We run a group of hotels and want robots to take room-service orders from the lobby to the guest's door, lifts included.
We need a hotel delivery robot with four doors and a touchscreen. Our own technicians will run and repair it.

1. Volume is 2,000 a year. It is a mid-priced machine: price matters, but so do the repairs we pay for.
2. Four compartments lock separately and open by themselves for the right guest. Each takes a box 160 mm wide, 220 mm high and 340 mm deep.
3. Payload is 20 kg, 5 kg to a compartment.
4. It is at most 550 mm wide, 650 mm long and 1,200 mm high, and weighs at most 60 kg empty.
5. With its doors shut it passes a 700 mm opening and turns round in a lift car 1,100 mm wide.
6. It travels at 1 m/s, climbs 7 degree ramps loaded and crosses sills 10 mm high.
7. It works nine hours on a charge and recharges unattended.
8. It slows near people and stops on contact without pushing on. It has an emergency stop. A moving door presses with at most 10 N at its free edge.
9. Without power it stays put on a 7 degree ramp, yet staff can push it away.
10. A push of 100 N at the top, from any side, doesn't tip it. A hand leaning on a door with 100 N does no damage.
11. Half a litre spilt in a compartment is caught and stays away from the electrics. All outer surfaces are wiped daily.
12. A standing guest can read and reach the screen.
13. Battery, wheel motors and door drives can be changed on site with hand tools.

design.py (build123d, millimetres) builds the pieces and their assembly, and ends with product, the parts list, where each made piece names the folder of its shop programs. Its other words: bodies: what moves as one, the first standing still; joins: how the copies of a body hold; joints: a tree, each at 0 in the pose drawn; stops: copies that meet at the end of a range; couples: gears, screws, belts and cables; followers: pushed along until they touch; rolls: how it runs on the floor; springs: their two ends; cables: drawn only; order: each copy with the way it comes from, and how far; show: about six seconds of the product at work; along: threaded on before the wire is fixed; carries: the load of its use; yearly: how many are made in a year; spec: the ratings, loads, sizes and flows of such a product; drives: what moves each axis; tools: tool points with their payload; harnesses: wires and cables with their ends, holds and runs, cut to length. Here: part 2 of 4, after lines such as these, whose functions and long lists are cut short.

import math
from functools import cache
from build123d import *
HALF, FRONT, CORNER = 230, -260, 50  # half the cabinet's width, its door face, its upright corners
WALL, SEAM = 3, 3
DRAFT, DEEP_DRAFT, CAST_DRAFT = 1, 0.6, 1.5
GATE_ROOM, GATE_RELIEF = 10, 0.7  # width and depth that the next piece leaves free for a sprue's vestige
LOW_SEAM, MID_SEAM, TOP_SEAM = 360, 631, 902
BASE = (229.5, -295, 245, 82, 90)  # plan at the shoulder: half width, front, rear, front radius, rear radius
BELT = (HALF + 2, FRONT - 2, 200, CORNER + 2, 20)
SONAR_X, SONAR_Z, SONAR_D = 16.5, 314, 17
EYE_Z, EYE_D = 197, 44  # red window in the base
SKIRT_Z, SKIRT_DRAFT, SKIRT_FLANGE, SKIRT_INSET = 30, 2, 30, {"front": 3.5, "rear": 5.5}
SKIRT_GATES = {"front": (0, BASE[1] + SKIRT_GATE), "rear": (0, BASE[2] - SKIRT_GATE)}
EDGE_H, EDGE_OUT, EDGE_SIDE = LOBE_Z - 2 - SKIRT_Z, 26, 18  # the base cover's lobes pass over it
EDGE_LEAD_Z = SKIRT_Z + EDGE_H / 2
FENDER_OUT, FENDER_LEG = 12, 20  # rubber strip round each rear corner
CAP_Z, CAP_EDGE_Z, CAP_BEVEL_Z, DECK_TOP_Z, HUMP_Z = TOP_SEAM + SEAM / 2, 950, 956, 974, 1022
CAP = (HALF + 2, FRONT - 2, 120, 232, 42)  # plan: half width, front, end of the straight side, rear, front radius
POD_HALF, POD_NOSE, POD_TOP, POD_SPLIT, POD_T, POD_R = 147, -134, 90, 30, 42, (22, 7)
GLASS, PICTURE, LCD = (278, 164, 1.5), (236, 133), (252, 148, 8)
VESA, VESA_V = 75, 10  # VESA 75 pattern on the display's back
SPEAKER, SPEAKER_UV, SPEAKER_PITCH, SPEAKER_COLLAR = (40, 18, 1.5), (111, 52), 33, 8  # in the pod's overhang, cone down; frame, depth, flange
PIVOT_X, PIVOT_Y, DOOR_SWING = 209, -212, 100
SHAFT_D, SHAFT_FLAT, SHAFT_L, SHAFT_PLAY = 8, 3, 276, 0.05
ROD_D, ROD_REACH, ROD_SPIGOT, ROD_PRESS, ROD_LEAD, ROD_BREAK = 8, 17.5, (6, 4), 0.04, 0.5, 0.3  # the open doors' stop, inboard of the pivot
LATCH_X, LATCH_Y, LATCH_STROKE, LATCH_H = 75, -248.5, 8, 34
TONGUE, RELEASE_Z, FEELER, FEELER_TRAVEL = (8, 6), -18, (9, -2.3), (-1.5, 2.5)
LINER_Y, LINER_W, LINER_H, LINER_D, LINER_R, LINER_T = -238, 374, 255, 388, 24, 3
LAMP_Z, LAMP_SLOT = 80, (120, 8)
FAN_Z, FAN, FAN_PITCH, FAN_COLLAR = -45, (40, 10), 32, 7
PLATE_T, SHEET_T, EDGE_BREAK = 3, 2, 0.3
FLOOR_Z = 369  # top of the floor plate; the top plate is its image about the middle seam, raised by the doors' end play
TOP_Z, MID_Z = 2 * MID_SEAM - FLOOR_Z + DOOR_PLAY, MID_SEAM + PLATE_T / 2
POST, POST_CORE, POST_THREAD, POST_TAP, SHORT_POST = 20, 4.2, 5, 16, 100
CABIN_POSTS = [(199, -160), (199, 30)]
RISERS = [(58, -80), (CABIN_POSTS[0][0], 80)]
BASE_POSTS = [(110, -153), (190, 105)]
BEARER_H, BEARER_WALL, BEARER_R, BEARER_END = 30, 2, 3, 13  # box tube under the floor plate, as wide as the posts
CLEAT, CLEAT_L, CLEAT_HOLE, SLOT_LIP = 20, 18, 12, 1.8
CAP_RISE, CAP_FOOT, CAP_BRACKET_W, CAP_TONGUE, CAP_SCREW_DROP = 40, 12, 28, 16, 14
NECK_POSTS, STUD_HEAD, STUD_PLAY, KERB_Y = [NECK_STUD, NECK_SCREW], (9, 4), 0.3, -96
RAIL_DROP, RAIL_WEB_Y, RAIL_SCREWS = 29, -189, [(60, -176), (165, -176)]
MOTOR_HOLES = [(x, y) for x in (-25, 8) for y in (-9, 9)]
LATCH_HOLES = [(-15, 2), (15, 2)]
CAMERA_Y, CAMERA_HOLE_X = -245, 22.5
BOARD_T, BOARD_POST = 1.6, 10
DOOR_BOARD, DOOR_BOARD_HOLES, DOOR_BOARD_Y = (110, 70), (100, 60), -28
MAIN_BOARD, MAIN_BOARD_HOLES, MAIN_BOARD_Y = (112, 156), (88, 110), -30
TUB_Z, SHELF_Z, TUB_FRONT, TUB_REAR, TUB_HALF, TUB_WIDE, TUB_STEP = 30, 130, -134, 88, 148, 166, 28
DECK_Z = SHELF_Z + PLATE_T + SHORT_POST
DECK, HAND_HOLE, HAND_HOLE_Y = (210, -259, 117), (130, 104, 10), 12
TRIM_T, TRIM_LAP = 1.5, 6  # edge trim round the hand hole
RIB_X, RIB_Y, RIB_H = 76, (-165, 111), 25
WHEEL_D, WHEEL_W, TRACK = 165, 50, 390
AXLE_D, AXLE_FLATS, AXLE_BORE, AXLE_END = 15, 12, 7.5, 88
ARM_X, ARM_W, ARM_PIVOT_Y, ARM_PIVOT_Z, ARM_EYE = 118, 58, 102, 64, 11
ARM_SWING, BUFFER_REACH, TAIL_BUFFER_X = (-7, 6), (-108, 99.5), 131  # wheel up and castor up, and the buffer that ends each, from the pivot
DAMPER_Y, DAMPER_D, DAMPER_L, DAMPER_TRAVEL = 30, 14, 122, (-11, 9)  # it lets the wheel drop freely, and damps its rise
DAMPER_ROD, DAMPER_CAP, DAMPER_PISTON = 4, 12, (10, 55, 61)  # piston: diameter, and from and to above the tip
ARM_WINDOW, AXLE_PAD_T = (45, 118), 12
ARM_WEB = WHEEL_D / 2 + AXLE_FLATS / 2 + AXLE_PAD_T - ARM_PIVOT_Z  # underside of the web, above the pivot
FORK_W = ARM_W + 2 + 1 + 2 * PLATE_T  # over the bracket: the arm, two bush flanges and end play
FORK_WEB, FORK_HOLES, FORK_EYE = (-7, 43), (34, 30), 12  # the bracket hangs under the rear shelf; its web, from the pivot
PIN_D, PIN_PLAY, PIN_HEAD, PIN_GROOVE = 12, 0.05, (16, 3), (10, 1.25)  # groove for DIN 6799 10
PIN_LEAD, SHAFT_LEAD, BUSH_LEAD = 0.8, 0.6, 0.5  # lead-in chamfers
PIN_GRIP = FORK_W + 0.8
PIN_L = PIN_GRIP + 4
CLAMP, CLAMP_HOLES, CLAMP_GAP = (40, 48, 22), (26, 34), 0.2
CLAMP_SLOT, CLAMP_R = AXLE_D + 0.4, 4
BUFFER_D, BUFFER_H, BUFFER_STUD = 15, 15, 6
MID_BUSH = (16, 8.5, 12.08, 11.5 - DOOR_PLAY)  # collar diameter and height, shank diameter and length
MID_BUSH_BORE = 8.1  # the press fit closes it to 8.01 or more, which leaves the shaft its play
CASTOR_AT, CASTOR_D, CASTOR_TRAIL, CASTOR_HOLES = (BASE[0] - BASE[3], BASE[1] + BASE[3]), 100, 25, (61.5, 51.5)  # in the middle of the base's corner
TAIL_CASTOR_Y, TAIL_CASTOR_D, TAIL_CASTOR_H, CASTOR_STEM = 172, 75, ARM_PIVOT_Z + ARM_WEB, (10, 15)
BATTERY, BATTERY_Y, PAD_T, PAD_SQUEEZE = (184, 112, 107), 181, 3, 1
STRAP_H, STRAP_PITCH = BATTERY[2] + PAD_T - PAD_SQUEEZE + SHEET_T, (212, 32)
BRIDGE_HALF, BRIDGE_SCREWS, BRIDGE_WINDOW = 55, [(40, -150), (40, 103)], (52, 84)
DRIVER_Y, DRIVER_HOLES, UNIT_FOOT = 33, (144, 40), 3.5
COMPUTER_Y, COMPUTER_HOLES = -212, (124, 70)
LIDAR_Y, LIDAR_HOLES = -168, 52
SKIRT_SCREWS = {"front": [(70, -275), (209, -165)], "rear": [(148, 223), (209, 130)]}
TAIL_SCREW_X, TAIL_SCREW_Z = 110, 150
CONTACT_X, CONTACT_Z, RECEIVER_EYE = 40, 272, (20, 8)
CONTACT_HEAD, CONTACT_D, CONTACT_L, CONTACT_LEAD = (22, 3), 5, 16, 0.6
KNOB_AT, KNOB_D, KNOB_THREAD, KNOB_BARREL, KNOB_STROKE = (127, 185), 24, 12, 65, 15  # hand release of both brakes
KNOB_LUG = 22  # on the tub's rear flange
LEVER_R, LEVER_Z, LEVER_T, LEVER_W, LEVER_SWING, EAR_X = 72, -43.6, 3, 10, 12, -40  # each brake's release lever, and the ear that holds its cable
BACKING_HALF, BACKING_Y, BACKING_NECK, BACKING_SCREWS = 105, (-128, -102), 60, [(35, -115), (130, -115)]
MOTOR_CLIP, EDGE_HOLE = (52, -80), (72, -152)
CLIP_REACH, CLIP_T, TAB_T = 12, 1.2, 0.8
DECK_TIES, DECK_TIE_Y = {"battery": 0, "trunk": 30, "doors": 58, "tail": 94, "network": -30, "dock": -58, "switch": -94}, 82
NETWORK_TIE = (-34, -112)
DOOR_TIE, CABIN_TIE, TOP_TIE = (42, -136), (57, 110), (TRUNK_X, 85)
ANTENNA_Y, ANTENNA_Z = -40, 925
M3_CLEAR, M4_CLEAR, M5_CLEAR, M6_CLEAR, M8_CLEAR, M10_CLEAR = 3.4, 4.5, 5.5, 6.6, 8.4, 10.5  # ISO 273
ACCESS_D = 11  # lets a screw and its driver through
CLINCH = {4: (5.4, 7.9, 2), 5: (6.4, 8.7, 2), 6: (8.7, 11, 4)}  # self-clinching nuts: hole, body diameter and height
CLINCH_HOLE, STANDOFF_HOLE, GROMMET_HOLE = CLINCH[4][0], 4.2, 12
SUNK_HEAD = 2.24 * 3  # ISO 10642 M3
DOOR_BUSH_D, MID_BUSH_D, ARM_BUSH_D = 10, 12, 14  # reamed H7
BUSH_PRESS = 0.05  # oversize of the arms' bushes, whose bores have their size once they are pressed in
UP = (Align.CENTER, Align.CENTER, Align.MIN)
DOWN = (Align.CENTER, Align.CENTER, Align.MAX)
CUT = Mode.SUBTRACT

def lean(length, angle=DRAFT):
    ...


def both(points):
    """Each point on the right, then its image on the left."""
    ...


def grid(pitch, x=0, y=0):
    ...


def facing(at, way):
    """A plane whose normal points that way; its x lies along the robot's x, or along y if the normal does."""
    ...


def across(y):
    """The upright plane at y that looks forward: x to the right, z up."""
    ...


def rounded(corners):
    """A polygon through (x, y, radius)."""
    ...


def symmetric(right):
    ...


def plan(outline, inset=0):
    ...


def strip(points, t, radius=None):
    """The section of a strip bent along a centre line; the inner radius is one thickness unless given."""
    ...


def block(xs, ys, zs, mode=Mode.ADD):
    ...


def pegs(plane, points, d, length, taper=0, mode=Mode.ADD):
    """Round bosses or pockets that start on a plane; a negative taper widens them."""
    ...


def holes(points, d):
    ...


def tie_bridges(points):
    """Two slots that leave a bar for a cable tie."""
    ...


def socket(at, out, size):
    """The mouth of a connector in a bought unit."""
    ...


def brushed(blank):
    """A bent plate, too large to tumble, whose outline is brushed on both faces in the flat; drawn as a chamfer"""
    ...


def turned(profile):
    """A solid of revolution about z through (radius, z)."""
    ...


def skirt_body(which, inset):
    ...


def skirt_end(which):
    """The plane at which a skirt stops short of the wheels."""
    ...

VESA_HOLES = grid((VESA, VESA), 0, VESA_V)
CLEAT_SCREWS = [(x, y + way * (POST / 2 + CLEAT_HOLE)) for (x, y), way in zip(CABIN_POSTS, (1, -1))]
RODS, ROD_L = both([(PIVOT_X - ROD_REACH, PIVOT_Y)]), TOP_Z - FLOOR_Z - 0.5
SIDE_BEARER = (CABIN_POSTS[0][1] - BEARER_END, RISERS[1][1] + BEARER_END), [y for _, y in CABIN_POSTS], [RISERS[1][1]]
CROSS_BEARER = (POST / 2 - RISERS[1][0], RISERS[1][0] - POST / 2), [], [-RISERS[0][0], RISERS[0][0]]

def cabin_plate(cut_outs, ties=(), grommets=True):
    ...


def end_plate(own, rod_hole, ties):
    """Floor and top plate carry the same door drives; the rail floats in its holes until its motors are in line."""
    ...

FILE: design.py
def make_top_plate():
    with BuildSketch() as notches:  # pilots for the cap's brackets
        with Locations(*both([(x + POST, y) for x, y in CABIN_POSTS])):
            RectangleRounded(POST + 1, CAP_TONGUE + 0.8, 0.5)
    return end_plate(notches.sketch, ROD_SPIGOT[0] + 0.3, [DOOR_TIE, CABIN_TIE, TOP_TIE])


def make_middle_plate():
    with BuildSketch() as cut_outs:
        with Locations(*both([(x + POST / 2, y) for x, y in CABIN_POSTS])):
            RectangleRounded(2 * POST + 1, POST + 1, 1)
        with Locations(*both(CLEAT_SCREWS)):
            Circle(M4_CLEAR / 2)
        with Locations(*both([(PIVOT_X, PIVOT_Y)])):
            Circle(MID_BUSH_D / 2)
        with Locations(*RODS):
            Circle((ROD_D + 0.3) / 2)
    return cabin_plate(cut_outs.sketch, grommets=False)


def bearer(ends, posts, risers):
    """Along y. Each screw clamps one wall, and goes in through the other."""
    with BuildPart() as tube:
        with BuildSketch(across(ends[1])):
            RectangleRounded(POST, BEARER_H, BEARER_R)
            RectangleRounded(POST - 2 * BEARER_WALL, BEARER_H - 2 * BEARER_WALL, BEARER_R - BEARER_WALL, mode=CUT)
        extrude(amount=ends[1] - ends[0])
        for places, way in ((posts, 1), (risers, -1)):
            for y in places:
                pegs(facing((0, y, 0), (0, 0, way)), [(0, 0)], M5_CLEAR, BEARER_H, mode=CUT)
                pegs(facing((0, y, 0), (0, 0, -way)), [(0, 0)], ACCESS_D, BEARER_H, mode=CUT)
    return tube.part


def make_side_bearer():
    return bearer(*SIDE_BEARER)


def make_cross_bearer():
    return bearer(*CROSS_BEARER)


def make_stop_rod():
    """Stops both doors of its side, and dowels the three plates beside their bushes; origin on the lower shoulder."""
    with BuildPart() as rod:
        with Locations((0, 0, ROD_L / 2)):
            Cylinder((ROD_SPIGOT[0] + ROD_PRESS) / 2, ROD_L + 2 * ROD_SPIGOT[1])
            chamfer(rod.edges().filter_by(GeomType.CIRCLE), ROD_LEAD)
            Cylinder(ROD_D / 2, ROD_L)
        chamfer(rod.edges().filter_by(GeomType.CIRCLE).group_by(SortBy.RADIUS)[-1], ROD_BREAK)
    return rod.part


def post_section():
    """20 x 20 profile, slot 6."""
    with BuildSketch() as section:
        RectangleRounded(POST, POST, 1)
        with PolarLocations(0, 4):
            add(symmetric([(2.9, 4, 0), (5.5, 6.6, 0), (5.5, 8.2, 0), (3.1, 8.2, 0), (3.1, 11, 0)]), mode=CUT)
        Circle(POST_CORE / 2, mode=CUT)
    return section.sketch


def post(length):
    with BuildPart() as profile:
        with BuildSketch():
            add(post_section())
        extrude(amount=length)
        with Locations((0, 0, 0), (0, 0, length)):
            Cylinder(POST_THREAD / 2, 2 * POST_TAP, mode=CUT)
    return profile.part


def make_cabin_post():
    return post(TOP_Z - FLOOR_Z)


def make_short_post():
    return post(SHORT_POST)


def make_cleat():
    with BuildPart() as cleat:
        with BuildSketch(Plane.YZ):
            Rectangle(CLEAT, PLATE_T, align=Align.MIN)
            Rectangle(PLATE_T, CLEAT, align=Align.MIN)
        extrude(amount=CLEAT_L / 2, both=True)
        pegs(Plane.XY, [(0, CLEAT_HOLE)], CLINCH_HOLE, PLATE_T, mode=CUT)
        pegs(across(PLATE_T), [(0, CLEAT_HOLE)], M4_CLEAR, PLATE_T, mode=CUT)
    return cleat.part


def make_cap_bracket():
    """Origin under a boss of the cap. Its shoulders stand on the top plate, and its tongue is screwed to a post from outside."""
    t, shoulder, screw = PLATE_T, -CAP_RISE, -CAP_RISE - PLATE_T - CAP_SCREW_DROP
    with BuildPart() as bracket:
        with BuildSketch(Plane.XZ):
            add(strip([(-9, -t / 2), (CAP_FOOT + t / 2, -t / 2), (CAP_FOOT + t / 2, screw - 13)], t))
        extrude(amount=CAP_BRACKET_W, both=True)
        with BuildSketch(Plane.YZ):
            add(symmetric([(CAP_TONGUE / 2 - 3, screw - 12, 2), (CAP_TONGUE / 2, screw - 4, 2), (CAP_TONGUE / 2, shoulder, 0), (CAP_BRACKET_W / 2, shoulder, 1), (CAP_BRACKET_W / 2, 1, 0)]))
        extrude(amount=2 * CAP_FOOT, both=True, mode=Mode.INTERSECT)
        pegs(Plane.XY.offset(-t), [(0, 0)], M4_CLEAR, t, mode=CUT)
        pegs(Plane.YZ.offset(CAP_FOOT), [(0, screw)], M4_CLEAR, t, mode=CUT)
    return bracket.part


def make_drive_rail():
    t, foot = SHEET_T, RAIL_SCREWS[0][1] + 9
    with BuildPart() as rail:
        with BuildSketch(Plane.YZ):
            add(strip([(FRONT, t / 2 - RAIL_DROP), (RAIL_WEB_Y, t / 2 - RAIL_DROP), (RAIL_WEB_Y, -PLATE_T - t / 2), (foot + 1, -PLATE_T - t / 2)], t))
        extrude(amount=HALF, both=True)
        with BuildSketch():
            add(symmetric([(40, CAMERA_Y - 8, 3), (40, PIVOT_Y - 16, 3), (PIVOT_X + 14, PIVOT_Y - 16, 4), (PIVOT_X + 14, PIVOT_Y + 16, 4), (178, PIVOT_Y + 16, 2), (178, foot, 3)]))
            holes(both([(PIVOT_X + x, PIVOT_Y + y) for x, y in MOTOR_HOLES] + [(CAMERA_HOLE_X, CAMERA_Y)]), M3_CLEAR)
            holes(both([(PIVOT_X, PIVOT_Y)]), 10.3)  # pilot for the motor's bush
            holes(both(RAIL_SCREWS), CLINCH_HOLE)
        extrude(amount=-RAIL_DROP, mode=Mode.INTERSECT)
    return rail.part


def make_door_shaft():
    with BuildPart() as shaft:
        Cylinder((SHAFT_D - SHAFT_PLAY) / 2, SHAFT_L, align=UP)
        chamfer(shaft.edges().filter_by(GeomType.CIRCLE), SHAFT_LEAD)
        split(bisect_by=facing((SHAFT_FLAT, 0, 0), (-1, 0, 0)))
    return shaft.part


def make_middle_bush():
    collar, high, shank, long = MID_BUSH
    with BuildPart() as bush:
        Cylinder(collar / 2, high, align=UP)
        Cylinder(shank / 2, long, align=DOWN)
        Hole(MID_BUSH_BORE / 2)
        ends = bush.edges().filter_by(GeomType.CIRCLE).group_by(Axis.Z)
        chamfer(ends[0] + ends[-1], BUSH_LEAD)
    return bush.part


# ---- Chassis
CASTOR_BOLTS = [p for x, y in both([CASTOR_AT]) for p in grid(CASTOR_HOLES, x, y)]
FORK_SCREWS = [p for x in (ARM_X, -ARM_X) for p in grid(FORK_HOLES, x, ARM_PIVOT_Y + sum(FORK_WEB) / 2)]
NOSE_BUFFERS, TAIL_BUFFERS = (both([(x, ARM_PIVOT_Y + reach)]) for x, reach in zip((ARM_X, TAIL_BUFFER_X), BUFFER_REACH))
STRAP_HOLES, BRIDGE_HOLES = grid(STRAP_PITCH, 0, BATTERY_Y), both(BRIDGE_SCREWS)
DRIVER_SCREWS, COMPUTER_SCREWS = grid(DRIVER_HOLES, 0, DRIVER_Y), grid(COMPUTER_HOLES, 0, COMPUTER_Y)
SKIRT_HOLES = both(SKIRT_SCREWS["front"] + SKIRT_SCREWS["rear"])
MOTOR_CLIP_SCREWS = both([(MOTOR_CLIP[0] + CLIP_REACH, MOTOR_CLIP[1])])


def chassis_tub_blank():
    """A hat section: the arms and the wheel driver in its well, the front castors and the arms' pivots under its two shelves, the battery on the rear one."""
    t, half, back, step = PLATE_T, BASE[0] - 9, BASE[2] - WALL - PLATE_T / 2, TUB_STEP
    flange = KNOB_AT[0] + KNOB_LUG / 2
    shelf, floor, front, rear = SHELF_Z + t / 2, TUB_Z + t / 2, TUB_FRONT + t / 2, TUB_REAR - t / 2
    with BuildPart() as tub:
        with BuildSketch(Plane.YZ):
            add(strip([(BASE[1], shelf), (front, shelf), (front, floor), (rear, floor), (rear, shelf), (back, shelf), (back, TAIL_SCREW_Z + 10)], t))
        extrude(amount=HALF, both=True)
        with BuildSketch():
            add(symmetric([(half, BASE[1] + 9, BASE[3] - 9), (half, TUB_FRONT - 7, 4), (TUB_HALF, TUB_FRONT - 7, 3), (TUB_HALF, step, 3), (TUB_WIDE, step, 4), (TUB_WIDE, TUB_REAR + 7, 3),
                           (half, TUB_REAR + 7, 4), (half, BASE[2] - 11, BASE[4] - 11), (flange, BASE[2] - 11, 1.5), (flange, BASE[2], 0)]))
            holes(CASTOR_BOLTS, M8_CLEAR)
            holes(both(BASE_POSTS), M5_CLEAR)
            holes(FORK_SCREWS, M6_CLEAR)
            holes(TAIL_BUFFERS, CLINCH[5][0])
            holes(STRAP_HOLES + BRIDGE_HOLES + DRIVER_SCREWS + COMPUTER_SCREWS + MOTOR_CLIP_SCREWS + SKIRT_HOLES + both(BACKING_SCREWS), CLINCH_HOLE)
            holes([EDGE_HOLE], GROMMET_HOLE)
            holes(SKIRT_GATES.values(), GATE_ROOM)
        extrude(amount=DECK_Z, mode=Mode.INTERSECT)
        with BuildSketch(across(TUB_REAR)):  # the arms reach back through the wall
            with Locations(*both([(ARM_X, sum(ARM_WINDOW) / 2)])):
                RectangleRounded(ARM_W + 6, ARM_WINDOW[1] - ARM_WINDOW[0], 3)
        extrude(amount=t, mode=CUT)
        pegs(across(BASE[2]), both([(TAIL_SCREW_X, TAIL_SCREW_Z)]), CLINCH_HOLE, WALL + t, mode=CUT)
        with BuildSketch(across(back + t / 2)):  # lug for the brake release
            with Locations(KNOB_AT):
                add(symmetric([(KNOB_LUG / 2, TAIL_SCREW_Z - KNOB_AT[1], 0), (KNOB_LUG / 2, KNOB_LUG / 2, 5)]))
            holes([KNOB_AT], KNOB_THREAD + 0.5)
        extrude(amount=t)
    return tub.part


def make_chassis_tub():
    return brushed(chassis_tub_blank())


def edge_backing_blank():
    """Screwed under the well. Its three flanges stand behind the skirt, and pass a push on the safety edge to the tub."""
    t, (front, rear), top = PLATE_T, BACKING_Y, SKIRT_Z + EDGE_H
    web = TUB_Z - t / 2
    foot, lip = (SKIRT_INSET["front"] + WALL + 0.2 + t / 2 - lean(SHELF_Z - z, SKIRT_DRAFT) for z in (web, top))
    nose, side = BASE[1] + 5 * t, BASE[0] - 5 * t
    with BuildPart() as backing:
        with BuildSketch(Plane.XY.offset(TUB_Z)):
            add(symmetric([(BACKING_HALF, nose, 0), (BACKING_NECK, nose + 30, 20), (BACKING_NECK, front, 15), (side, front, 0), (side, rear, 0)]))
            holes(both(BACKING_SCREWS), M4_CLEAR)
        extrude(amount=-t)
        with BuildSketch(Plane.YZ):
            add(strip([(nose, web), (BASE[1] + foot, web), (BASE[1] + lip, top)], t))
        extrude(amount=BACKING_HALF, both=True)
        for way in (1, -1):
            with BuildSketch(across(rear)):
                add(strip([(way * side, web), (way * (BASE[0] - foot), web), (way * (BASE[0] - lip), top)], t))
            extrude(amount=rear - front)
        with BuildSketch(facing((0, BASE[1] + lip, top), (0, -1, lean(1, SKIRT_DRAFT)))):  # for the edge's lead
            SlotOverall(EDGE_H + 12, 14, rotation=90)
        extrude(amount=t, both=True, mode=CUT)
    return backing.part


def make_edge_backing():
    return brushed(edge_backing_blank())


EYE_SEAT = DECK[1] - 2 * PLATE_T  # front face of the deck's flange
EYE_SCREWS = both([(16, EYE_Z)])


def make_base_deck():
    """Its rear flange carries the ends of the ribs, and is the battery's front stop."""
    t, (half, front, rear) = PLATE_T, DECK
    with BuildPart() as deck:
        with BuildSketch():
            add(symmetric([(60, front, 20), (135, BASE_POSTS[0][1] - 12, 30), (half, 60, 30), (half, rear, 6)]))
            holes(both(BASE_POSTS + RISERS) + NOSE_BUFFERS, M5_CLEAR)
            holes(both(NECK_POSTS), CLINCH_HOLE)
            holes(both([(ARM_X, DAMPER_Y)]), DAMPER_D + 0.5)
            holes(grid((LIDAR_HOLES, LIDAR_HOLES), 0, LIDAR_Y), M3_CLEAR)
            holes([(0, LIDAR_Y)], 26)
            tie_bridges([NETWORK_TIE] + [(x, DECK_TIE_Y) for x in DECK_TIES.values()])
            with Locations((0, HAND_HOLE_Y)):  # over the main board
                RectangleRounded(*HAND_HOLE, mode=CUT)
        extrude(amount=t)
        with BuildSketch(Plane.YZ):
            add(strip([(front + 2, t / 2), (EYE_SEAT + t / 2, t / 2), (EYE_SEAT + t / 2, EYE_Z - 16 - DECK_Z)], t))
        extrude(amount=28, both=True)
        with BuildSketch(Plane.YZ):
            add(strip([(rear - 2, t / 2), (rear + 1.5 * t, t / 2), (rear + 1.5 * t, -RIB_H)], t))
        extrude(amount=BASE_POSTS[1][0] - POST, both=True)
        pegs(across(EYE_SEAT + t), [(x, z - DECK_Z) for x, z in EYE_SCREWS], M3_CLEAR, t, mode=CUT)
        pegs(across(EYE_SEAT + t), [(0, EYE_Z - DECK_Z)], 18, t, mode=CUT)
    return deck.part


def make_deck_rib():
    """Stitch-welded on edge under the deck, beside a front riser."""
    with BuildPart() as rib:
        with BuildSketch():
            add(rounded([(RIB_Y[0], 0, 0), (RIB_Y[0], -10, 2), (RIB_Y[0] + 40, -RIB_H, 10), (RIB_Y[1], -RIB_H, 3), (RIB_Y[1], 0, 0)]))
        extrude(amount=PLATE_T / 2, both=True)
    return rib.part


def make_board_bridge():
    """Spans the well and carries the main board."""
    (_, front), (_, rear) = BRIDGE_SCREWS
    with BuildPart() as bridge:
        with BuildSketch():
            add(symmetric([(BRIDGE_HALF, front - 10, 6), (BRIDGE_HALF, rear + 10, 6)]))
            add(symmetric([(BRIDGE_HALF - 12, y, 6) for y in BRIDGE_WINDOW]), mode=CUT)  # for the wheel driver's leads
            holes(BRIDGE_HOLES, M4_CLEAR)
            holes(grid(MAIN_BOARD_HOLES, 0, MAIN_BOARD_Y), STANDOFF_HOLE)
        extrude(amount=PLATE_T)
    return bridge.part


def make_battery_strap():
    t, leg, foot = SHEET_T, BATTERY[0] / 2 + 0.5 + SHEET_T / 2, STRAP_PITCH[0] / 2 + 8
    with BuildPart() as strap:
        with BuildSketch(Plane.XZ):
            add(strip([(-foot, t / 2), (-leg, t / 2), (-leg, STRAP_H - t / 2), (leg, STRAP_H - t / 2), (leg, t / 2), (foot, t / 2)], t))
        extrude(amount=STRAP_PITCH[1] / 2 + 9, both=True)
        pegs(Plane.XY, grid(STRAP_PITCH), M4_CLEAR, t, mode=CUT)
    return strap.part


def make_battery_pad():
    with BuildPart() as pad:
        with BuildSketch():
            RectangleRounded(60, 50, 5)
        extrude(amount=PAD_T)
    return pad.part


def make_swing_arm():
    """Origin on the pivot; axle and castor hang under the web, and the cheeks rise to let the castor swivel."""
    t, cheek, low = PLATE_T, ARM_W / 2 - PLATE_T / 2, -ARM_EYE
    axle, castor, top = -ARM_PIVOT_Y, TAIL_CASTOR_Y - ARM_PIVOT_Y, ARM_WEB + PLATE_T
    nose, tail, hem = axle - CLAMP[1] / 2 - 4, BUFFER_REACH[1] + BUFFER_D + 1.5, top - 16
    with BuildPart() as arm:
        with BuildSketch(Plane.XZ):
            add(strip([(-cheek, low - 1), (-cheek, top - t / 2), (cheek, top - t / 2), (cheek, low - 1)], t))
        extrude(amount=1 - nose, both=True)
        with BuildSketch(Plane.YZ):
            add(rounded([(nose, top + 1, 0), (nose, 4, 8), (-10, low, 20), (9, low, 12), (castor - 40, hem, 10), (tail, hem, 3), (tail, top + 1, 0)]))
            holes([(0, 0)], ARM_BUSH_D)
            holes([(axle, WHEEL_D / 2 - ARM_PIVOT_Z)], AXLE_D + 1)
        extrude(amount=ARM_W, both=True, mode=Mode.INTERSECT)
        pegs(Plane.XY.offset(ARM_WEB), grid(CLAMP_HOLES, 0, axle), M6_CLEAR, t, mode=CUT)
        pegs(Plane.XY.offset(ARM_WEB), [(0, castor)], M10_CLEAR, t, mode=CUT)
    return arm.part


def make_pivot_bracket():
    t, cheek, top, (front, rear) = PLATE_T, FORK_W / 2 - PLATE_T / 2, SHELF_Z - ARM_PIVOT_Z, FORK_WEB
    with BuildPart() as bracket:
        with BuildSketch(Plane.XZ):
            add(strip([(-cheek, -FORK_EYE - 1), (-cheek, top - t / 2), (cheek, top - t / 2), (cheek, -FORK_EYE - 1)], t))
        extrude(amount=rear + 1, both=True)
        with BuildSketch(Plane.YZ):
            add(rounded([(front, top + 1, 0), (front, top - 16, 10), (-FORK_EYE, -FORK_EYE, 11), (FORK_EYE - 4, -FORK_EYE, 11), (rear, top - 18, 10), (rear, top + 1, 0)]))
            Circle(PIN_D / 2, mode=CUT)
        extrude(amount=FORK_W, both=True, mode=Mode.INTERSECT)
        pegs(Plane.XY.offset(top - t), grid(FORK_HOLES, 0, (front + rear) / 2), CLINCH[6][0], t, mode=CUT)
    return bracket.part


def make_pivot_pin():
    with BuildPart() as pin:
        Cylinder(PIN_HEAD[0] / 2, PIN_HEAD[1], align=DOWN)
        Cylinder((PIN_D - PIN_PLAY) / 2, PIN_L, align=UP)
        chamfer(pin.edges().sort_by(Axis.Z)[-1], PIN_LEAD)
        with BuildSketch(Plane.XY.offset(PIN_GRIP)):
            Circle(PIN_D)
            Circle(PIN_GROOVE[0] / 2, mode=CUT)
        extrude(amount=PIN_GROOVE[1], mode=CUT)
    return pin.part


def make_axle_clamp():
    with BuildPart() as clamp:
        with BuildSketch():
            RectangleRounded(*CLAMP[:2], CLAMP_R)
        extrude(amount=CLAMP[2])
        Box(2 * CLAMP[0], CLAMP_SLOT, AXLE_FLATS - CLAMP_GAP, align=UP, mode=CUT)
        pegs(Plane.XY, grid(CLAMP_HOLES), 6, CLAMP[2], mode=CUT)
    return clamp.part


def make_axle_pad():
    """Lies between the axle's upper flat and the arm's web."""
    with BuildPart() as pad:
        Box(*CLAMP[:2], AXLE_PAD_T, align=UP)
        pegs(Plane.XY, grid(CLAMP_HOLES), M6_CLEAR, AXLE_PAD_T, mode=CUT)
    return pad.part


def make_charging_contact():
    with BuildPart() as contact:
        Cylinder(CONTACT_HEAD[0] / 2, CONTACT_HEAD[1], align=DOWN)
        Cylinder(CONTACT_D / 2, CONTACT_L, align=UP)
        chamfer(contact.edges().sort_by(Axis.Z)[-1], CONTACT_LEAD)
    return contact.part


def bare_board(size, pitch):
    with BuildPart() as board:
        with BuildSketch():
            Rectangle(*size)
            holes(grid(pitch), 3.2)
        extrude(amount=BOARD_T)
    return board.part


def make_main_board():
    return bare_board(MAIN_BOARD, MAIN_BOARD_HOLES)


def make_door_board():
    return bare_board(DOOR_BOARD, DOOR_BOARD_HOLES)


# ---- Bought: hub motor, origin in the middle of the wheel, z outward
def make_hub_stator():
    """The hollow axle with the wound stator and the encoder's head."""
    end = AXLE_END - TRACK / 2
    with BuildPart() as stator:
        add(turned([(0, end), (AXLE_D / 2 - 0.03, end), (AXLE_D / 2 - 0.03, -11.9), (10, -11.9), (10, -9), (26, -9), (26, -3), (38, -3), (38, -13), (57.5, -13),
                    (57.5, 13), (38, 13), (38, 3), (10, 3), (10, 11.9), (AXLE_D / 2 - 0.03, 11.9), (AXLE_D / 2 - 0.03, 20.5), (0, 20.5)]))
        with PolarLocations(52, 27):
            Box(18, 2.5, 26, mode=CUT)
        for way in (1, -1):
            block((-10, 10), (way * AXLE_FLATS / 2, way * 10), (end, -45), CUT)
        pegs(Plane.XY.offset(end), [(0, 0)], AXLE_BORE, 90, mode=CUT)
    return stator.part


def make_hub_rotor():
    """The shell with its magnet ring."""
    return turned([(0, 24), (22, 24), (28, 21), (67.5, 21), (67.5, -18), (62, -18), (62, -13), (58, -13), (58, 13), (62, 13), (62, 18), (20, 18), (20, 12), (16, 12), (16, 21), (0, 21)])


def make_hub_cover():
    with BuildPart() as cover:
        add(turned([(8, -24), (22, -24), (28, -21), (67.5, -21), (67.5, -18), (20, -18), (20, -12), (16, -12), (16, -21), (8, -21)]))
        with Locations((0, 0, -21)):
            with PolarLocations(63.5, 6):
                Cylinder(3, 2, align=DOWN)
    return cover.part


def make_hub_brake():
    """Magnet, springs and armature, fast on the axle, with the groove and the stops of the release lever and the ear for its cable."""
    face, collar = LEVER_Z + LEVER_T / 2 + 0.1, LEVER_Z - LEVER_T / 2 - 0.1
    with BuildPart() as brake:
        add(turned([(AXLE_D / 2, collar - 1.5), (15, collar - 1.5), (15, collar), (11, collar), (11, face), (42.5, face), (44, face + 1.5), (44, -25.2), (AXLE_D / 2, -25.2)]))
        for angle, way in ((0, 1), (LEVER_SWING, -1)):
            pegs(Plane.XY.offset(collar).rotated((0, 0, angle)), [(way * (LEVER_W / 2 + 2), 36)], 4, face - collar)
        with BuildSketch(Plane.XY.offset(face)):
            add(rounded([(EAR_X - 3, 5, 0), (-20, 35, 0), (EAR_X + 3, LEVER_R + 6, 0), (EAR_X - 3, LEVER_R + 6, 0)]))
        extrude(amount=4)
        block((EAR_X - 3, EAR_X + 3), (LEVER_R - 6, LEVER_R + 6), (LEVER_Z - 5, face))
        pegs(Plane.YZ.offset(EAR_X - 3), [(LEVER_R, LEVER_Z)], 5.2, 12, mode=CUT)
    return brake.part


def make_hub_brake_lever():
    """Turns a ball ramp that lifts the armature; the brake's own springs return it."""
    with BuildPart() as lever:
        with BuildSketch(Plane.XY.offset(LEVER_Z)):
            Circle(24)
            RectangleRounded(LEVER_W, LEVER_R + LEVER_W / 2, 4, align=(Align.CENTER, Align.MIN))
            Circle(11.05, mode=CUT)
            holes([(0, LEVER_R)], 5)  # for the cable's nipple
        extrude(amount=LEVER_T / 2, both=True)
    return lever.part


def make_hub_brake_disc():
    return turned([(30, -25), (44, -25), (44, -21), (30, -21)])


def make_hub_bearing():
    return turned([(AXLE_D / 2, -4.5), (16, -4.5), (16, 4.5), (AXLE_D / 2, 4.5)])  # 6002


def make_hub_tyre():
    with BuildPart() as tyre:
        Cylinder(WHEEL_D / 2, WHEEL_W)
        fillet(tyre.edges().filter_by(GeomType.CIRCLE), 8)
        Hole(67.5)
    return tyre.part


# ---- Bought: castors, origin on the mounting face, the wheel trailing toward +y
KING_PIN = [(23, -9.9), (5, -9.9), (5, -17.2), (7.4, -17.2), (4.8, -19.6), (0, -19.6)]  # under the upper ball race


def make_castor_plate():
    with BuildPart() as plate:
        with BuildSketch():
            RectangleRounded(77, 67, 6)
            holes(grid(CASTOR_HOLES), 8.2)
        extrude(amount=-2.5)
        add(turned([(0, -2), (18, -2), *KING_PIN]))
    return plate.part


def make_tail_castor_stem():
    r, length = CASTOR_STEM[0] / 2, CASTOR_STEM[1]
    return turned([(0, length), (r - 1, length), (r, length - 1), (r, 0), (18, 0), *KING_PIN])


def castor_fork(d, height):
    axle = d / 2 - height
    with BuildPart() as fork:
        with BuildSketch(Plane.XZ):
            add(strip([(-17.25, -height), (-17.25, -15.75), (17.25, -15.75), (17.25, -height)], 2.5))
        extrude(amount=50, both=True)
        with BuildSketch(Plane.YZ):
            add(rounded([(-25, -14, 0), (-25, -24, 0), (CASTOR_TRAIL - 6, axle - 11, 8), (CASTOR_TRAIL + 14, axle - 11, 8), (25, -14, 0)]))
        extrude(amount=30, both=True, mode=Mode.INTERSECT)
        add(turned([(0, -14.5), (24.5, -14.5), (23, -10), (0, -10)]))
        Cylinder(5.1, 38, mode=CUT)
        with Locations(Location((0, CASTOR_TRAIL, axle), (0, 90, 0))):
            Cylinder(4, 47)
        with BuildSketch(Plane.YZ.offset(18.5), Plane.YZ.offset(-23.5)):
            with Locations((CASTOR_TRAIL, axle)):
                RegularPolygon(6.5, 6, major_radius=False)
        extrude(amount=5)
    return fork.part


def castor_wheel(d):
    rim = d / 2 - 12.5
    with BuildPart() as wheel:
        add(turned([(4.1, -15.8), (9, -15.8), (9, -5), (rim, -5), (rim, -12.5), (d / 2, -12.5), (d / 2, 12.5), (rim, 12.5), (rim, 5), (9, 5), (9, 15.8), (4.1, 15.8)]))
        fillet(wheel.edges().filter_by(GeomType.CIRCLE).group_by(SortBy.RADIUS)[-1], 4)
    return wheel.part


def make_castor_fork():
    return castor_fork(CASTOR_D, SHELF_Z)


def make_castor_wheel():
    return castor_wheel(CASTOR_D)


def make_tail_castor_fork():
    return castor_fork(TAIL_CASTOR_D, TAIL_CASTOR_H)


def make_tail_castor_wheel():
    return castor_wheel(TAIL_CASTOR_D)


# ---- Bought: door drive
MOTOR_PLUG, LATCH_PLUG = (-74, 0, -12.5), (0, 11.5, 3.5 - LATCH_H)
LATCH_SPRING = (-32.5, -20)  # its seats in the body and under the plunger
CLUTCH_Z, CLUTCH_L, CLUTCH_SCREWS = 3 - RAIL_DROP, 21, [(2.5, 5.5), (SHAFT_FLAT, 16.5)]  # set screws: the flat they bear on, their height


def make_door_motor():
    """Origin on the mounting face, at the output shaft."""
    with BuildPart() as motor:
        with BuildSketch():
            with Locations((-8.5, 0)):
                RectangleRounded(46, 32, 3)
        extrude(amount=-25)
        Cylinder(5, 0.8, align=UP)
        pegs(facing((-31.5, 0, -12.5), (-1, 0, 0)), [(0, 0)], 24.4, 31)
        pegs(facing(MOTOR_PLUG, (1, 0, 0)), [(0, 0)], 22, 12)  # encoder cap
        socket(MOTOR_PLUG, (-1, 0, 0), (14, 5, 5))
        Cylinder(3.05, 40, mode=CUT)
        pegs(Plane.XY.offset(-15.1), [(0, 0)], 24.4, 6.2, mode=CUT)
        pegs(Plane.XY.offset(-5), MOTOR_HOLES, 3, 5, mode=CUT)
    return motor.part


def make_door_motor_shaft():
    with BuildPart() as shaft:
        add(turned([(0, -19.5), (3, -19.5), (3, -15), (12, -15), (12, -9), (3, -9), (3, 13.6), (2.6, 14), (0, 14)]))
        block((CLUTCH_SCREWS[0][0], 4), (-4, 4), (3, 15), CUT)
    return shaft.part


def make_slip_coupling():
    with BuildPart() as coupling:
        add(turned([(3, 0), (8.5, 0), (8.5, 9.5), (7.5, 9.5), (7.5, 12.5), (8.5, 12.5), (8.5, CLUTCH_L), (SHAFT_D / 2, CLUTCH_L), (SHAFT_D / 2, 11.5), (3, 11.5)]))
        pegs(Plane.YZ, [(0, z) for _, z in CLUTCH_SCREWS], 3, 10, mode=CUT)
    return coupling.part

def make_latch_body():
    """Origin on the mounting face, at the bolt."""
    with BuildPart() as body:
        block((-21, 21), (-6.5, LATCH_PLUG[1]), (-LATCH_H, 0))
        fillet(body.edges().filter_by(Axis.Z), 2)
        Box(TONGUE[0] + 0.2, TONGUE[1] + 0.2, 11 + LATCH_STROKE, align=DOWN, mode=CUT)
        pegs(Plane.YZ.offset(-7), [(0, RELEASE_Z)], 2.2, 30, mode=CUT)  # release hole in the end face, which belt or cap hides
        pegs(across(0), [FEELER], 2.5, 8, mode=CUT)
        pegs(across(2 - FEELER_TRAVEL[0]), [FEELER], 3.5, 2 + FEELER_TRAVEL[1] - FEELER_TRAVEL[0], mode=CUT)
        pegs(Plane.XY.offset(-20 - LATCH_STROKE), [(0, 0)], 9.2, 10 + LATCH_STROKE, mode=CUT)
        pegs(Plane.XY.offset(LATCH_SPRING[0]), [(0, 0)], 6, 5, mode=CUT)
        pegs(Plane.XY.offset(-7), LATCH_HOLES, 3, 7, mode=CUT)
        socket(LATCH_PLUG, (0, 1, 0), (10, 4.8, 4.5))
    return body.part


def make_latch_bolt():
    """The closing door rides over its bevel. Without power, and with belt or head off, a 1.5 mm pin pushed in from the side draws it back by the ramp."""
    y = TONGUE[1] / 2
    with BuildPart() as bolt:
        pegs(Plane.XY.offset(-20), [(0, 0)], 9, 10)
        with BuildSketch(Plane.YZ):
            Polygon((-y, -10), (y, -10), (y, 11), (y - 1, 11), (-y, 5), align=None)
        extrude(amount=TONGUE[0] / 2, both=True)
        with BuildSketch(Plane.XZ):
            Polygon((5, RELEASE_Z - 1.7), (5, -9), (-5, -9), (-5, RELEASE_Z + 6), align=None)
        extrude(amount=1.2, both=True, mode=CUT)
    return bolt.part


def make_latch_feeler():
    """Plunger of the latch's door switch: the skin of the shut door, which overhangs the plate, holds it in."""
    with BuildPart() as feeler:
        pegs(across(0), [FEELER], 2.4, LATCH_Y - FRONT - WALL)
        chamfer(feeler.edges().sort_by(Axis.Y)[0], 0.4)
        pegs(across(2), [FEELER], 3.4, 2)
    return feeler.part


def make_latch_spring():
    with BuildPart() as spring:
        Cylinder(5.5 / 2, LATCH_SPRING[1] - LATCH_SPRING[0], align=UP)
        Hole(5.5 / 2 - 0.35)
    return spring.part


def flanged_bush(bore, outside, length, flange):
    return turned([(bore / 2, 1), (flange / 2, 1), (flange / 2, 0), (outside / 2, 0), (outside / 2, 1.8 - length), (outside / 2 - 0.4, 1 - length), (bore / 2, 1 - length)])


def make_door_bush():
    return flanged_bush(SHAFT_D, DOOR_BUSH_D, 5.5, 15)


def make_arm_bush():
    return flanged_bush(PIN_D, ARM_BUSH_D + BUSH_PRESS, 9, 20)


def make_buffer():
    with BuildPart() as buffer:
        Cylinder(BUFFER_D / 2, BUFFER_H, align=UP)
        Cylinder(POST_THREAD / 2, BUFFER_STUD, align=DOWN)
    return buffer.part


# ---- Bought: dampers, brake release and rubber profiles
def make_damper_body():
    """Origin at the tip of its rod, as drawn."""
    d, low, high = DAMPER_PISTON
    start = DAMPER_CAP - DAMPER_TRAVEL[0]
    low, high, bore = low - DAMPER_TRAVEL[1], high - DAMPER_TRAVEL[0], (DAMPER_ROD + 0.1) / 2
    return turned([(bore, start), (DAMPER_D / 2 - 1, start), (DAMPER_D / 2, start + 1), (DAMPER_D / 2, start + DAMPER_L - 1), (DAMPER_D / 2 - 1, start + DAMPER_L), (0, start + DAMPER_L),
                   (0, high), ((d + 0.1) / 2, high), ((d + 0.1) / 2, low), (bore, low)])


def make_damper_rod():
    d, low, high = DAMPER_PISTON
    with BuildPart() as rod:
        Cylinder(DAMPER_CAP / 2, DAMPER_CAP, align=UP)
        fillet(rod.edges().sort_by(Axis.Z)[0], 5)
        Cylinder(DAMPER_ROD / 2, high, align=UP)
        pegs(Plane.XY.offset(low), [(0, 0)], d, high - low)
    return rod.part


RELEASE_PLUG = (0, 1.5 - KNOB_THREAD / 2, 15 - KNOB_BARREL)


def make_brake_release():
    """Origin under its head. The barrel holds the yoke of both cables and the switch that it works."""
    r = KNOB_THREAD / 2
    with BuildPart() as body:
        add(turned([(0, -KNOB_BARREL), (r, -KNOB_BARREL), (r, 0), (KNOB_D / 2, 0), (KNOB_D / 2, WALL), (2.55, WALL), (2.55, KNOB_STROKE - 30), (4.05, KNOB_STROKE - 30), (4.05, -36), (0, -36)]))
        block((-r, r), (-r, RELEASE_PLUG[1]), (-KNOB_BARREL, -40), CUT)
        socket(RELEASE_PLUG, (0, -1, 0), (6, 4.8, 4.5))
    return body.part


def make_release_knob():
    with BuildPart() as knob:
        add(turned([(0, -36), (4, -36), (4, -30), (2.5, -30), (2.5, WALL), (4, WALL), (4, 9), (KNOB_D / 2, 11), (KNOB_D / 2, 14), (0, 14)]))
        fillet(knob.edges().sort_by(Axis.Z)[-1], 2)
    return knob.part


def make_edge_trim():
    """Origin in the middle of the hand hole, on the deck's underside."""
    wide, long, radius = HAND_HOLE
    with BuildPart() as trim:
        for inside, mode in ((TRIM_T, Mode.ADD), (0, CUT)):
            with BuildSketch(Plane.XY.offset(-inside)):
                RectangleRounded(wide + 2 * TRIM_LAP, long + 2 * TRIM_LAP, radius + TRIM_LAP)
                RectangleRounded(wide - 2 * inside, long - 2 * inside, radius - inside, mode=CUT)
            extrude(amount=PLATE_T + 2 * inside, mode=mode)
            if inside:
                fillet(trim.edges().filter_by(Axis.Z, reverse=True), TRIM_T - 0.2)
    return trim.part


FENDER_AT = (BASE[0] - BASE[4], BASE[2] - BASE[4])


def make_fender():
    """Origin on the floor, under the centre of a rear corner."""
    with BuildPart() as fender:
        with BuildSketch(Plane.XY.offset(SKIRT_Z)):
            with Locations(-Vector(FENDER_AT)):
                add(plan(BASE, -FENDER_OUT))
        extrude(amount=EDGE_H)
        fillet(fender.edges().filter_by(Axis.Z, reverse=True), FENDER_OUT)
        with Locations(-Vector(FENDER_AT)):
            add(skirt_body("rear", 0), mode=CUT)
        block((-FENDER_LEG, HALF), (-FENDER_LEG, HALF), (0, SHELF_Z), Mode.INTERSECT)
    return fender.part


# ---- Bought: electrical units, with their ports as place, way out and size of the mouth
XT60, USB_A, USB_C, RJ45, MICRO_FIT = (14.4, 7, 8), (13, 6, 12), (9, 3.4, 7), (11.9, 7, 13), (7.4, 7.4, 6)
BATTERY_PORTS = {"power": ((0, 12 - BATTERY[1] / 2, BATTERY[2]), (0, 0, 1), XT60)}
DRIVER_PORTS = {"right phases": ((56, -45, 12), (0, -1, 0), (12, 6, 6)), "left phases": ((-56, -45, 12), (0, -1, 0), (12, 6, 6)),
                "right encoder": ((38, -45, 20), (0, -1, 0), (12, 5, 5)), "left encoder": ((-38, -45, 20), (0, -1, 0), (12, 5, 5)),
                "power": ((5, 34, 31), (0, 0, 1), XT60), "bus": ((32, 34, 31), (0, 0, 1), (15.4, 6, 5))}
COMPUTER_PORTS = {"power": ((30, 35, 42), (0, 0, 1), MICRO_FIT), "link": ((10, 35, 42), (0, 0, 1), (10.4, 6, 5)), "network": ((-55, 10, 26), (-1, 0, 0), RJ45),
                  "lidar": ((-38, 35, 42), (0, 0, 1), (12.8, 6, 5)), "eye": ((55, 0, 26), (1, 0, 0), USB_A)}
DISPLAY_BACK = WALL - POD_T
DISPLAY_PORTS = {"power": ((18, VESA_V + 12, DISPLAY_BACK), (0, 0, -1), MICRO_FIT), "network": ((-16, VESA_V + 8, DISPLAY_BACK), (0, 0, -1), RJ45),
                 "camera": ((0, VESA_V - 14, DISPLAY_BACK), (0, 0, -1), (10, 4.8, 5)), "speaker": ((75, VESA_V - 25, DISPLAY_BACK + 14), (1, 0, 0), (6, 4.8, 5))}
CAMERA_PLUG, SONAR_PLUG, RECEIVER_PLUG = (0, 10, 7), (0, 0, -14), (0, 0, -12)
LAMP_PLUG = (0, 0, 6)


def ports(table):
    for port in table.values():
        socket(*port)


def make_battery():
    with BuildPart() as battery:
        Box(*BATTERY, align=UP)
        fillet(battery.edges(), 4)
        with BuildSketch(Plane.XY.offset(BATTERY[2])):  # cap of the blade fuse between the cells and the socket
            with Locations((-45, 14 - BATTERY[1] / 2)):
                RectangleRounded(26, 12, 3)
        extrude(amount=8)
        ports(BATTERY_PORTS)
    return battery.part


def finned_unit(size, foot, pitch, table):
    with BuildPart() as unit:
        Box(*size, align=UP)
        with Locations((0, 0, size[2])):
            with GridLocations(8, 0, 12, 1):
                Box(4, 44, 10, mode=CUT)
        with BuildSketch():
            RectangleRounded(*foot, 3)
            holes(grid(pitch), M4_CLEAR)
        extrude(amount=UNIT_FOOT)
        ports(table)
    return unit.part


def make_wheel_driver():
    return finned_unit((130, 90, 31), (156, 86), DRIVER_HOLES, DRIVER_PORTS)


def make_computer():
    return finned_unit((110, 98, 42), (136, 94), COMPUTER_HOLES, COMPUTER_PORTS)


def make_lidar():
    with BuildPart() as lidar:
        with BuildSketch():
            RectangleRounded(62, 62, 5)
        extrude(amount=24)
        add(turned([(0, 24), (29, 24), (29, 40), (27.5, 41), (26, 55), (27, 55), (27, 57), (25, 59), (0, 59)]))
        pegs(Plane.XY, grid((LIDAR_HOLES, LIDAR_HOLES)), 3, 7, mode=CUT)
        socket((0, 0, 0), (0, 0, -1), (12.8, 6, 5))
    return lidar.part


def make_range_camera():
    """Origin on its back, looking along z."""
    with BuildPart() as camera:
        with BuildSketch():
            RectangleRounded(42, 36, 5)
        extrude(amount=20)
        pegs(Plane.XY.offset(20), both([(8, 0)]), 11, 3)
        pegs(Plane.XY, [(x, 0) for x, _ in EYE_SCREWS], 3, 7, mode=CUT)
        socket((0, 0, 0), (0, 0, -1), USB_C)
    return camera.part


def make_depth_camera():
    with BuildPart() as camera:
        block((-38, 38), (-11, CAMERA_PLUG[1]), (0, 15))
        fillet(camera.edges().filter_by(Axis.Y), 3)
        pegs(across(-10), [(x, 10) for x in (-25, 0, 25)], 7, 1, mode=CUT)
        pegs(Plane.XY, both([(CAMERA_HOLE_X, 0)]), 3, 5, mode=CUT)
        socket(CAMERA_PLUG, (0, 1, 0), (10, 4.8, 5))
    return camera.part


def make_sonar():
    """Origin on the face that is bonded behind the belt."""
    with BuildPart() as sonar:
        block((-29, 29), (-10, 10), (SONAR_PLUG[2], 0))
        pegs(Plane.XY, both([(SONAR_X, 0)]), SONAR_D - 0.5, 2)
        pegs(Plane.XY.offset(1.4), both([(SONAR_X, 0)]), SONAR_D - 3, 1, mode=CUT)
        socket(SONAR_PLUG, (0, 0, -1), (10, 4.8, 5))
    return sonar.part


def make_dock_receiver():
    """Origin on the face that is bonded inside the tail cover."""
    with BuildPart() as receiver:
        block((-16, 16), (-9, 9), (RECEIVER_PLUG[2], 0))
        with BuildSketch():
            SlotOverall(RECEIVER_EYE[0] - 0.6, RECEIVER_EYE[1] - 0.6)
        extrude(amount=WALL - 0.5)
        socket(RECEIVER_PLUG, (0, 0, -1), (8, 4.8, 5))
    return receiver.part


EDGE_LEAD = (0, BASE[1] + 14, EDGE_LEAD_Z)


def make_safety_edge():
    with BuildPart() as edge:
        with BuildSketch(Plane.XY.offset(SKIRT_Z)):
            add(plan((BASE[0], BASE[1] + EDGE_SIDE - EDGE_OUT, *BASE[2:]), -EDGE_SIDE))
        extrude(amount=EDGE_H)
        fillet(edge.edges().filter_by(Axis.Z, reverse=True), 12)
        add(skirt_body("front", 0), mode=CUT)
        split(bisect_by=skirt_end("front"))
        pegs(facing(EDGE_LEAD, (0, -1, 0)), [(0, 0)], 8, 14)
    return edge.part


def make_display_glass():
    with BuildPart() as glass:
        with BuildSketch():
            RectangleRounded(*GLASS[:2], 3)
            Rectangle(PICTURE[0] + 2.4, PICTURE[1] + 2.4, mode=CUT)
        extrude(amount=-GLASS[2])
    return glass.part


def make_display_panel():
    with BuildPart() as panel:
        Box(*PICTURE, GLASS[2], align=DOWN)
    return panel.part


def make_display_body():
    with BuildPart() as body:
        with Locations((0, 0, -GLASS[2])):
            Box(*LCD, align=DOWN)
        block((-75, 75), (VESA_V - 50, VESA_V + 50), (DISPLAY_BACK, -LCD[2]))
        pegs(Plane.XY.offset(DISPLAY_BACK), VESA_HOLES, 4, 9, mode=CUT)
        ports(DISPLAY_PORTS)
    return body.part


SPEAKER_TAGS = (0, 21, -8.5)


def make_speaker():
    size, deep, flange = SPEAKER
    with BuildPart() as speaker:
        with BuildSketch():
            RectangleRounded(size, size, 3)
            holes(grid((SPEAKER_PITCH, SPEAKER_PITCH)), 3.2)
        extrude(amount=-flange)
        add(turned([(0, -1), (18, -1), (16, -8), (15, -8), (15, -deep), (0, -deep)]))
        add(turned([(0, 0), (17, 0), (6, -5), (0, -3)]), mode=CUT)
        block((-7, 7), (12, SPEAKER_TAGS[1]), (-9, -8))  # tag strip
    return speaker.part


def make_cabin_lamp():
    with BuildPart() as lamp:
        Box(LAMP_SLOT[0] + 12, LAMP_SLOT[1] + 10, LAMP_PLUG[2], align=UP)
        with BuildSketch():
            SlotOverall(LAMP_SLOT[0] - 0.8, LAMP_SLOT[1] - 0.6)
        extrude(amount=0.5 - LINER_T)
        socket(LAMP_PLUG, (0, 0, 1), (6, 4.8, 4.5))
    return lamp.part


def make_cabin_fan():
    size, deep = FAN
    with BuildPart() as fan:
        with BuildSketch():
            RectangleRounded(size, size, 3)
            holes(grid((FAN_PITCH, FAN_PITCH)), 3.4)
            Circle(size / 2 - 1, mode=CUT)
            Circle(10)
        extrude(amount=deep)
        with PolarLocations(14.5, 4):  # struts
            Box(10.5, 2, 1.5, align=UP)
        with Locations((0, 0, 6)):
            with PolarLocations(13, 7):
                Box(9.6, 9, 0.8, rotation=(35, 0, 0))
    return fan.part


def make_antenna():
    with BuildPart() as antenna:
        Box(80, 20, 0.6, align=UP)
        Box(6, 3, 2.4, align=UP)  # feed point
    return antenna.part


def make_stop_body():
    return turned([(0, -13), (11, -13), (11, 0), (14.75, 0), (14.75, 10), (13.75, 11), (8.1, 11), (8.1, 9), (9.1, 9), (9.1, 1), (0, 1)])


def make_stop_head():
    with BuildPart() as head:
        add(turned([(0, 6), (9, 6), (9, 9), (8, 9), (8, 17), (15, 17), (15, 27), (0, 27)]))
        fillet(head.edges().sort_by(Axis.Z)[-1], 6)
    return head.part


def make_stop_nut():
    with BuildPart() as ring:
        with BuildSketch():
            Circle(14.5)
            with PolarLocations(14.5, 12):
                Circle(1.4, mode=CUT)
            Circle(11, mode=CUT)
        extrude(amount=-6)
    return ring.part


def make_stop_contacts():
    with BuildPart() as contacts:
        pegs(Plane.XY.offset(-19), [(0, 0)], 28, 6)
        block((-19, 19), (-10, 10), (-47, -19))
    return contacts.part


def make_power_switch():
    with BuildPart() as switch:
        add(turned([(0, -14), (9.5, -14), (10.4, -WALL - 0.1), (9.9, -WALL - 0.1), (9.9, 0), (11.5, 0), (11, 2), (8.3, 2), (7.5, 4), (0, 4)]))
        with Locations((0, -3.5, -14), (0, 3.5, -14)):
            Box(4.8, 0.8, 8, align=DOWN)
    return switch.part


# ---- Bought: fasteners
BUTTON_HEADS = {3: (5.7, 1.65, 2), 4: (7.6, 2.2, 2.5), 5: (9.5, 2.75, 3), 6: (10.5, 3.3, 4), 8: (14, 4.4, 5)}  # ISO 7380: head diameter, height, key
LOCK_NUTS = {5: (8, 4.7, 1.5), 8: (13, 6.8, 2.4), 10: (16, 8.4, 3)}  # ISO 7040: flats, height of hexagon and collar
THIN_NUT, TAB_TIP, WASHER_T = 2.5, (0, 8, 11), 1


def key_socket(z, size, depth):
    with BuildPart() as hexagon:
        with BuildSketch(Plane.XY.offset(z)):
            RegularPolygon(size / 2, 6, major_radius=False)
        extrude(amount=-depth)
    return hexagon.part


@cache
def make_button_screw(d, length):
    head, high, key = BUTTON_HEADS[d]
    with BuildPart() as screw:
        add(turned([(0, -length), (0.4 * d, -length), (d / 2, 0.1 * d - length), (d / 2, 0), (head / 2, 0), (head / 2, 0.15 * high), (0.45 * head, 0.4 * high), (0.24 * head, high), (0, high)]))
        add(key_socket(high, key, 0.6 * high), mode=CUT)
    return screw.part


@cache
def make_tapping_screw(d, length):
    head, high = 1.89 * d, 0.83 * d
    with BuildPart() as screw:
        add(turned([(0, -length), (0.1 * d, -length), (d / 2, 0.8 * d - length), (d / 2, 0), (head / 2, 0), (head / 2, 0.58 * high), (0.34 * head, high), (0, high)]))
        with Locations(Location((0, 0, high)), Location((0, 0, high), (0, 0, 90))):
            Box(d, 0.2 * d, high, mode=CUT)
    return screw.part


def make_latch_screw():
    with BuildPart() as screw:
        add(turned([(0, -8), (1.2, -8), (1.5, -7.7), (1.5, 1.5 - SUNK_HEAD / 2), (SUNK_HEAD / 2, 0), (0, 0)]))
        add(key_socket(0, 2, 1.1), mode=CUT)
    return screw.part


def make_set_screw(d, length):
    with BuildPart() as screw:
        add(turned([(0, -length), (0.38 * d, -length), (d / 2, 0.12 * d - length), (d / 2, 0), (0, 0)]))
        add(key_socket(0, d / 2, 2), mode=CUT)
    return screw.part


def make_pod_washer():
    return turned([(2.15, 0), (6, 0), (6, WASHER_T), (2.15, WASHER_T)])  # ISO 7093 M4


def make_lock_nut(d):
    flats, high, collar = LOCK_NUTS[d]
    with BuildPart() as nut:
        add(key_socket(high, flats, high))
        pegs(Plane.XY.offset(high), [(0, 0)], 0.94 * flats, collar, 20)
        Hole(d / 2)
    return nut.part


def make_contact_nut():
    with BuildPart() as nut:
        add(key_socket(THIN_NUT, 8, THIN_NUT))
        Hole(CONTACT_D / 2)
    return nut.part


def make_thin_nut(d):
    flats = {12: 18, 14: 21}[d]  # ISO 4035
    with BuildPart() as nut:
        add(key_socket(d / 2, flats, d / 2))
        Hole(d / 2)
    return nut.part


def make_neck_stud():
    """A shoulder screw; origin on the end of the shoulder."""
    (head, high), grip = STUD_HEAD, 2 * WALL
    with BuildPart() as stud:
        add(turned([(0, -7), (1.6, -7), (2, -6.6), (2, 0), (2.5, 0), (2.5, grip), (head / 2 - 0.6, grip), (head / 2, grip + 0.6), (head / 2, grip + high), (0, grip + high)]))
        add(key_socket(grip + high, 2.5, 2), mode=CUT)
    return stud.part


def make_stud_tab():
    with BuildPart() as tab:
        Cylinder(10 / 2, TAB_T, align=UP)
        with BuildSketch(Plane.YZ):
            add(strip([(0, TAB_T / 2), (TAB_TIP[1], TAB_T / 2), TAB_TIP[1:]], TAB_T))
        extrude(amount=6.3 / 2, both=True)
        Hole(5.3 / 2)
    return tab.part


def make_hexagon_standoff(length):
    with BuildPart() as standoff:
        add(key_socket(length, 7, length))
        Cylinder(4 / 2, 8, align=DOWN)
        pegs(Plane.XY.offset(length - 8), [(0, 0)], 4, 8, mode=CUT)
    return standoff.part


def make_clinch_standoff():
    return turned([(1.5, 0), (2.1, 0), (2.1, BOARD_POST), (1.5, BOARD_POST)])


@cache
def make_clinch_nut(d):
    hole, body, high = CLINCH[d]
    return turned([(d / 2, -0.9), (hole / 2, -0.9), (hole / 2, 0), (body / 2, 0), (body / 2, high), (d / 2, high)])


def make_threaded_insert():
    return turned([(2, -8), (2.5, -8), (2.5, 0), (2, 0)])


def make_slot_nut():
    """Origin on the shoulders that bear behind the slot's lips."""
    with BuildPart() as nut:
        with BuildSketch(Plane.XZ):
            add(symmetric([(3.2, -3.4, 0), (5.2, -1.4, 0), (5.2, 0, 0), (2.9, 0, 0), (2.9, 1.2, 0)]))
        extrude(amount=5, both=True)
        Hole(4 / 2)
    return nut.part


def make_e_clip():
    with BuildPart() as clip:
        with BuildSketch():
            Circle(10)
            Circle(PIN_GROOVE[0] / 2, mode=CUT)
            Rectangle(12, 8.4, align=(Align.MIN, Align.CENTER), mode=CUT)
        extrude(amount=1.2)
    return clip.part


def make_grommet():
    return turned([(4, 2), (7.4, 2), (8, 1.4), (8, 0), (6, 0), (6, -PLATE_T), (6.7, -PLATE_T), (5.5, -PLATE_T - 3), (4, -PLATE_T - 3)])


def make_p_clip(d):
    """The cable runs along y; the screw is at +x."""
    with BuildPart() as clip:
        with BuildSketch(Plane.XZ):
            Rectangle(CLIP_REACH + 5, 2 * CLIP_T, align=Align.MIN)
            with Locations((0, d / 2 + CLIP_T)):
                Circle(d / 2 + CLIP_T)
                Circle(d / 2, mode=CUT)
        extrude(amount=5, both=True)
        pegs(Plane.XY, [(CLIP_REACH, 0)], 4.4, 2 * CLIP_T, mode=CUT)
    return clip.part


# ---- Places
PX, MX, PY, MY, PZ, MZ = (1, 0, 0), (-1, 0, 0), (0, 1, 0), (0, -1, 0), (0, 0, 1), (0, 0, -1)
SIDES = (1, -1)


def seat(at, way):
    return facing(at, way).location


def level(points, z, way=PZ):
    return [seat((x, y, z), way) for x, y in points]


def upright(points, y, way=PY):
    return [seat((x, y, z), way) for x, z in points]


def within(frames, places):
    return [frame * place for frame in frames for place in places]


def placed(places, piece):
    return [place * piece for place in places]


CASTORS, TAIL_CASTORS = level(both([CASTOR_AT]), SHELF_Z), level(both([(ARM_X, TAIL_CASTOR_Y)]), TAIL_CASTOR_H)
CASTOR_AXLES, TAIL_CASTOR_AXLES = ([seat((p.position.X, p.position.Y + CASTOR_TRAIL, d / 2), PX) for p in places] for places, d in ((CASTORS, CASTOR_D), (TAIL_CASTORS, TAIL_CASTOR_D)))
ARMS = level(both([(ARM_X, ARM_PIVOT_Y)]), ARM_PIVOT_Z)
HUBS = [seat((s * TRACK / 2, 0, WHEEL_D / 2), (s, 0, 0)) for s in SIDES]
PINS = [arm * Plane((s * FORK_W / 2, 0, 0), PY, (-s, 0, 0)).location for arm, s in zip(ARMS, SIDES)]
WELL_TOP, SHELF_TOP, DECK_TOP, ARM_TOP = TUB_Z + PLATE_T, SHELF_Z + PLATE_T, DECK_Z + PLATE_T, TAIL_CASTOR_H + PLATE_T
BEARER_Z = DECK_TOP + SHORT_POST + BEARER_H / 2
BATTERY_AT, MAIN_BOARD_AT = Pos(0, BATTERY_Y, SHELF_TOP), Pos(0, MAIN_BOARD_Y, SHELF_TOP + BOARD_POST)
DRIVER_AT, COMPUTER_AT, LIDAR_AT = Pos(0, DRIVER_Y, WELL_TOP), Pos(0, COMPUTER_Y, SHELF_TOP), Pos(0, LIDAR_Y, DECK_TOP)
EYE_AT = seat((0, EYE_SEAT, EYE_Z), MY)
SONAR_AT = Location((0, BELT[1] + WALL + lean(LOW_SEAM - SEAM / 2 - SONAR_Z), SONAR_Z), (90 + DRAFT, 0, 0))
ANTENNAS = [seat((s * (CAP[0] - WALL - lean(ANTENNA_Z + 1 - CAP_Z)), ANTENNA_Y, ANTENNA_Z), (-s, 0, -lean(1))) for s in SIDES]
MOTOR_CLIPS = [Location((s * MOTOR_CLIP[0], MOTOR_CLIP[1], WELL_TOP), (0, 0, 90 - 90 * s)) for s in SIDES]
ENDS = [Pos(0, 0, FLOOR_Z), Location((0, 0, TOP_Z), (0, 180, 0))]
PLATES = [ENDS[0], Pos(0, 0, MID_Z), ENDS[1]]
PIVOTS = within(ENDS, [Location((s * PIVOT_X, PIVOT_Y, 0), (0, 0, 90 - 90 * s)) for s in SIDES])
MOTORS = within(PIVOTS, [Pos(0, 0, -RAIL_DROP)])
LATCHES = within(ENDS, level(both([(LATCH_X, LATCH_Y)]), -PLATE_T))
DOOR_BOARDS = within(ENDS, [Location((0, DOOR_BOARD_Y, -BOARD_POST), (0, 180, 0))])
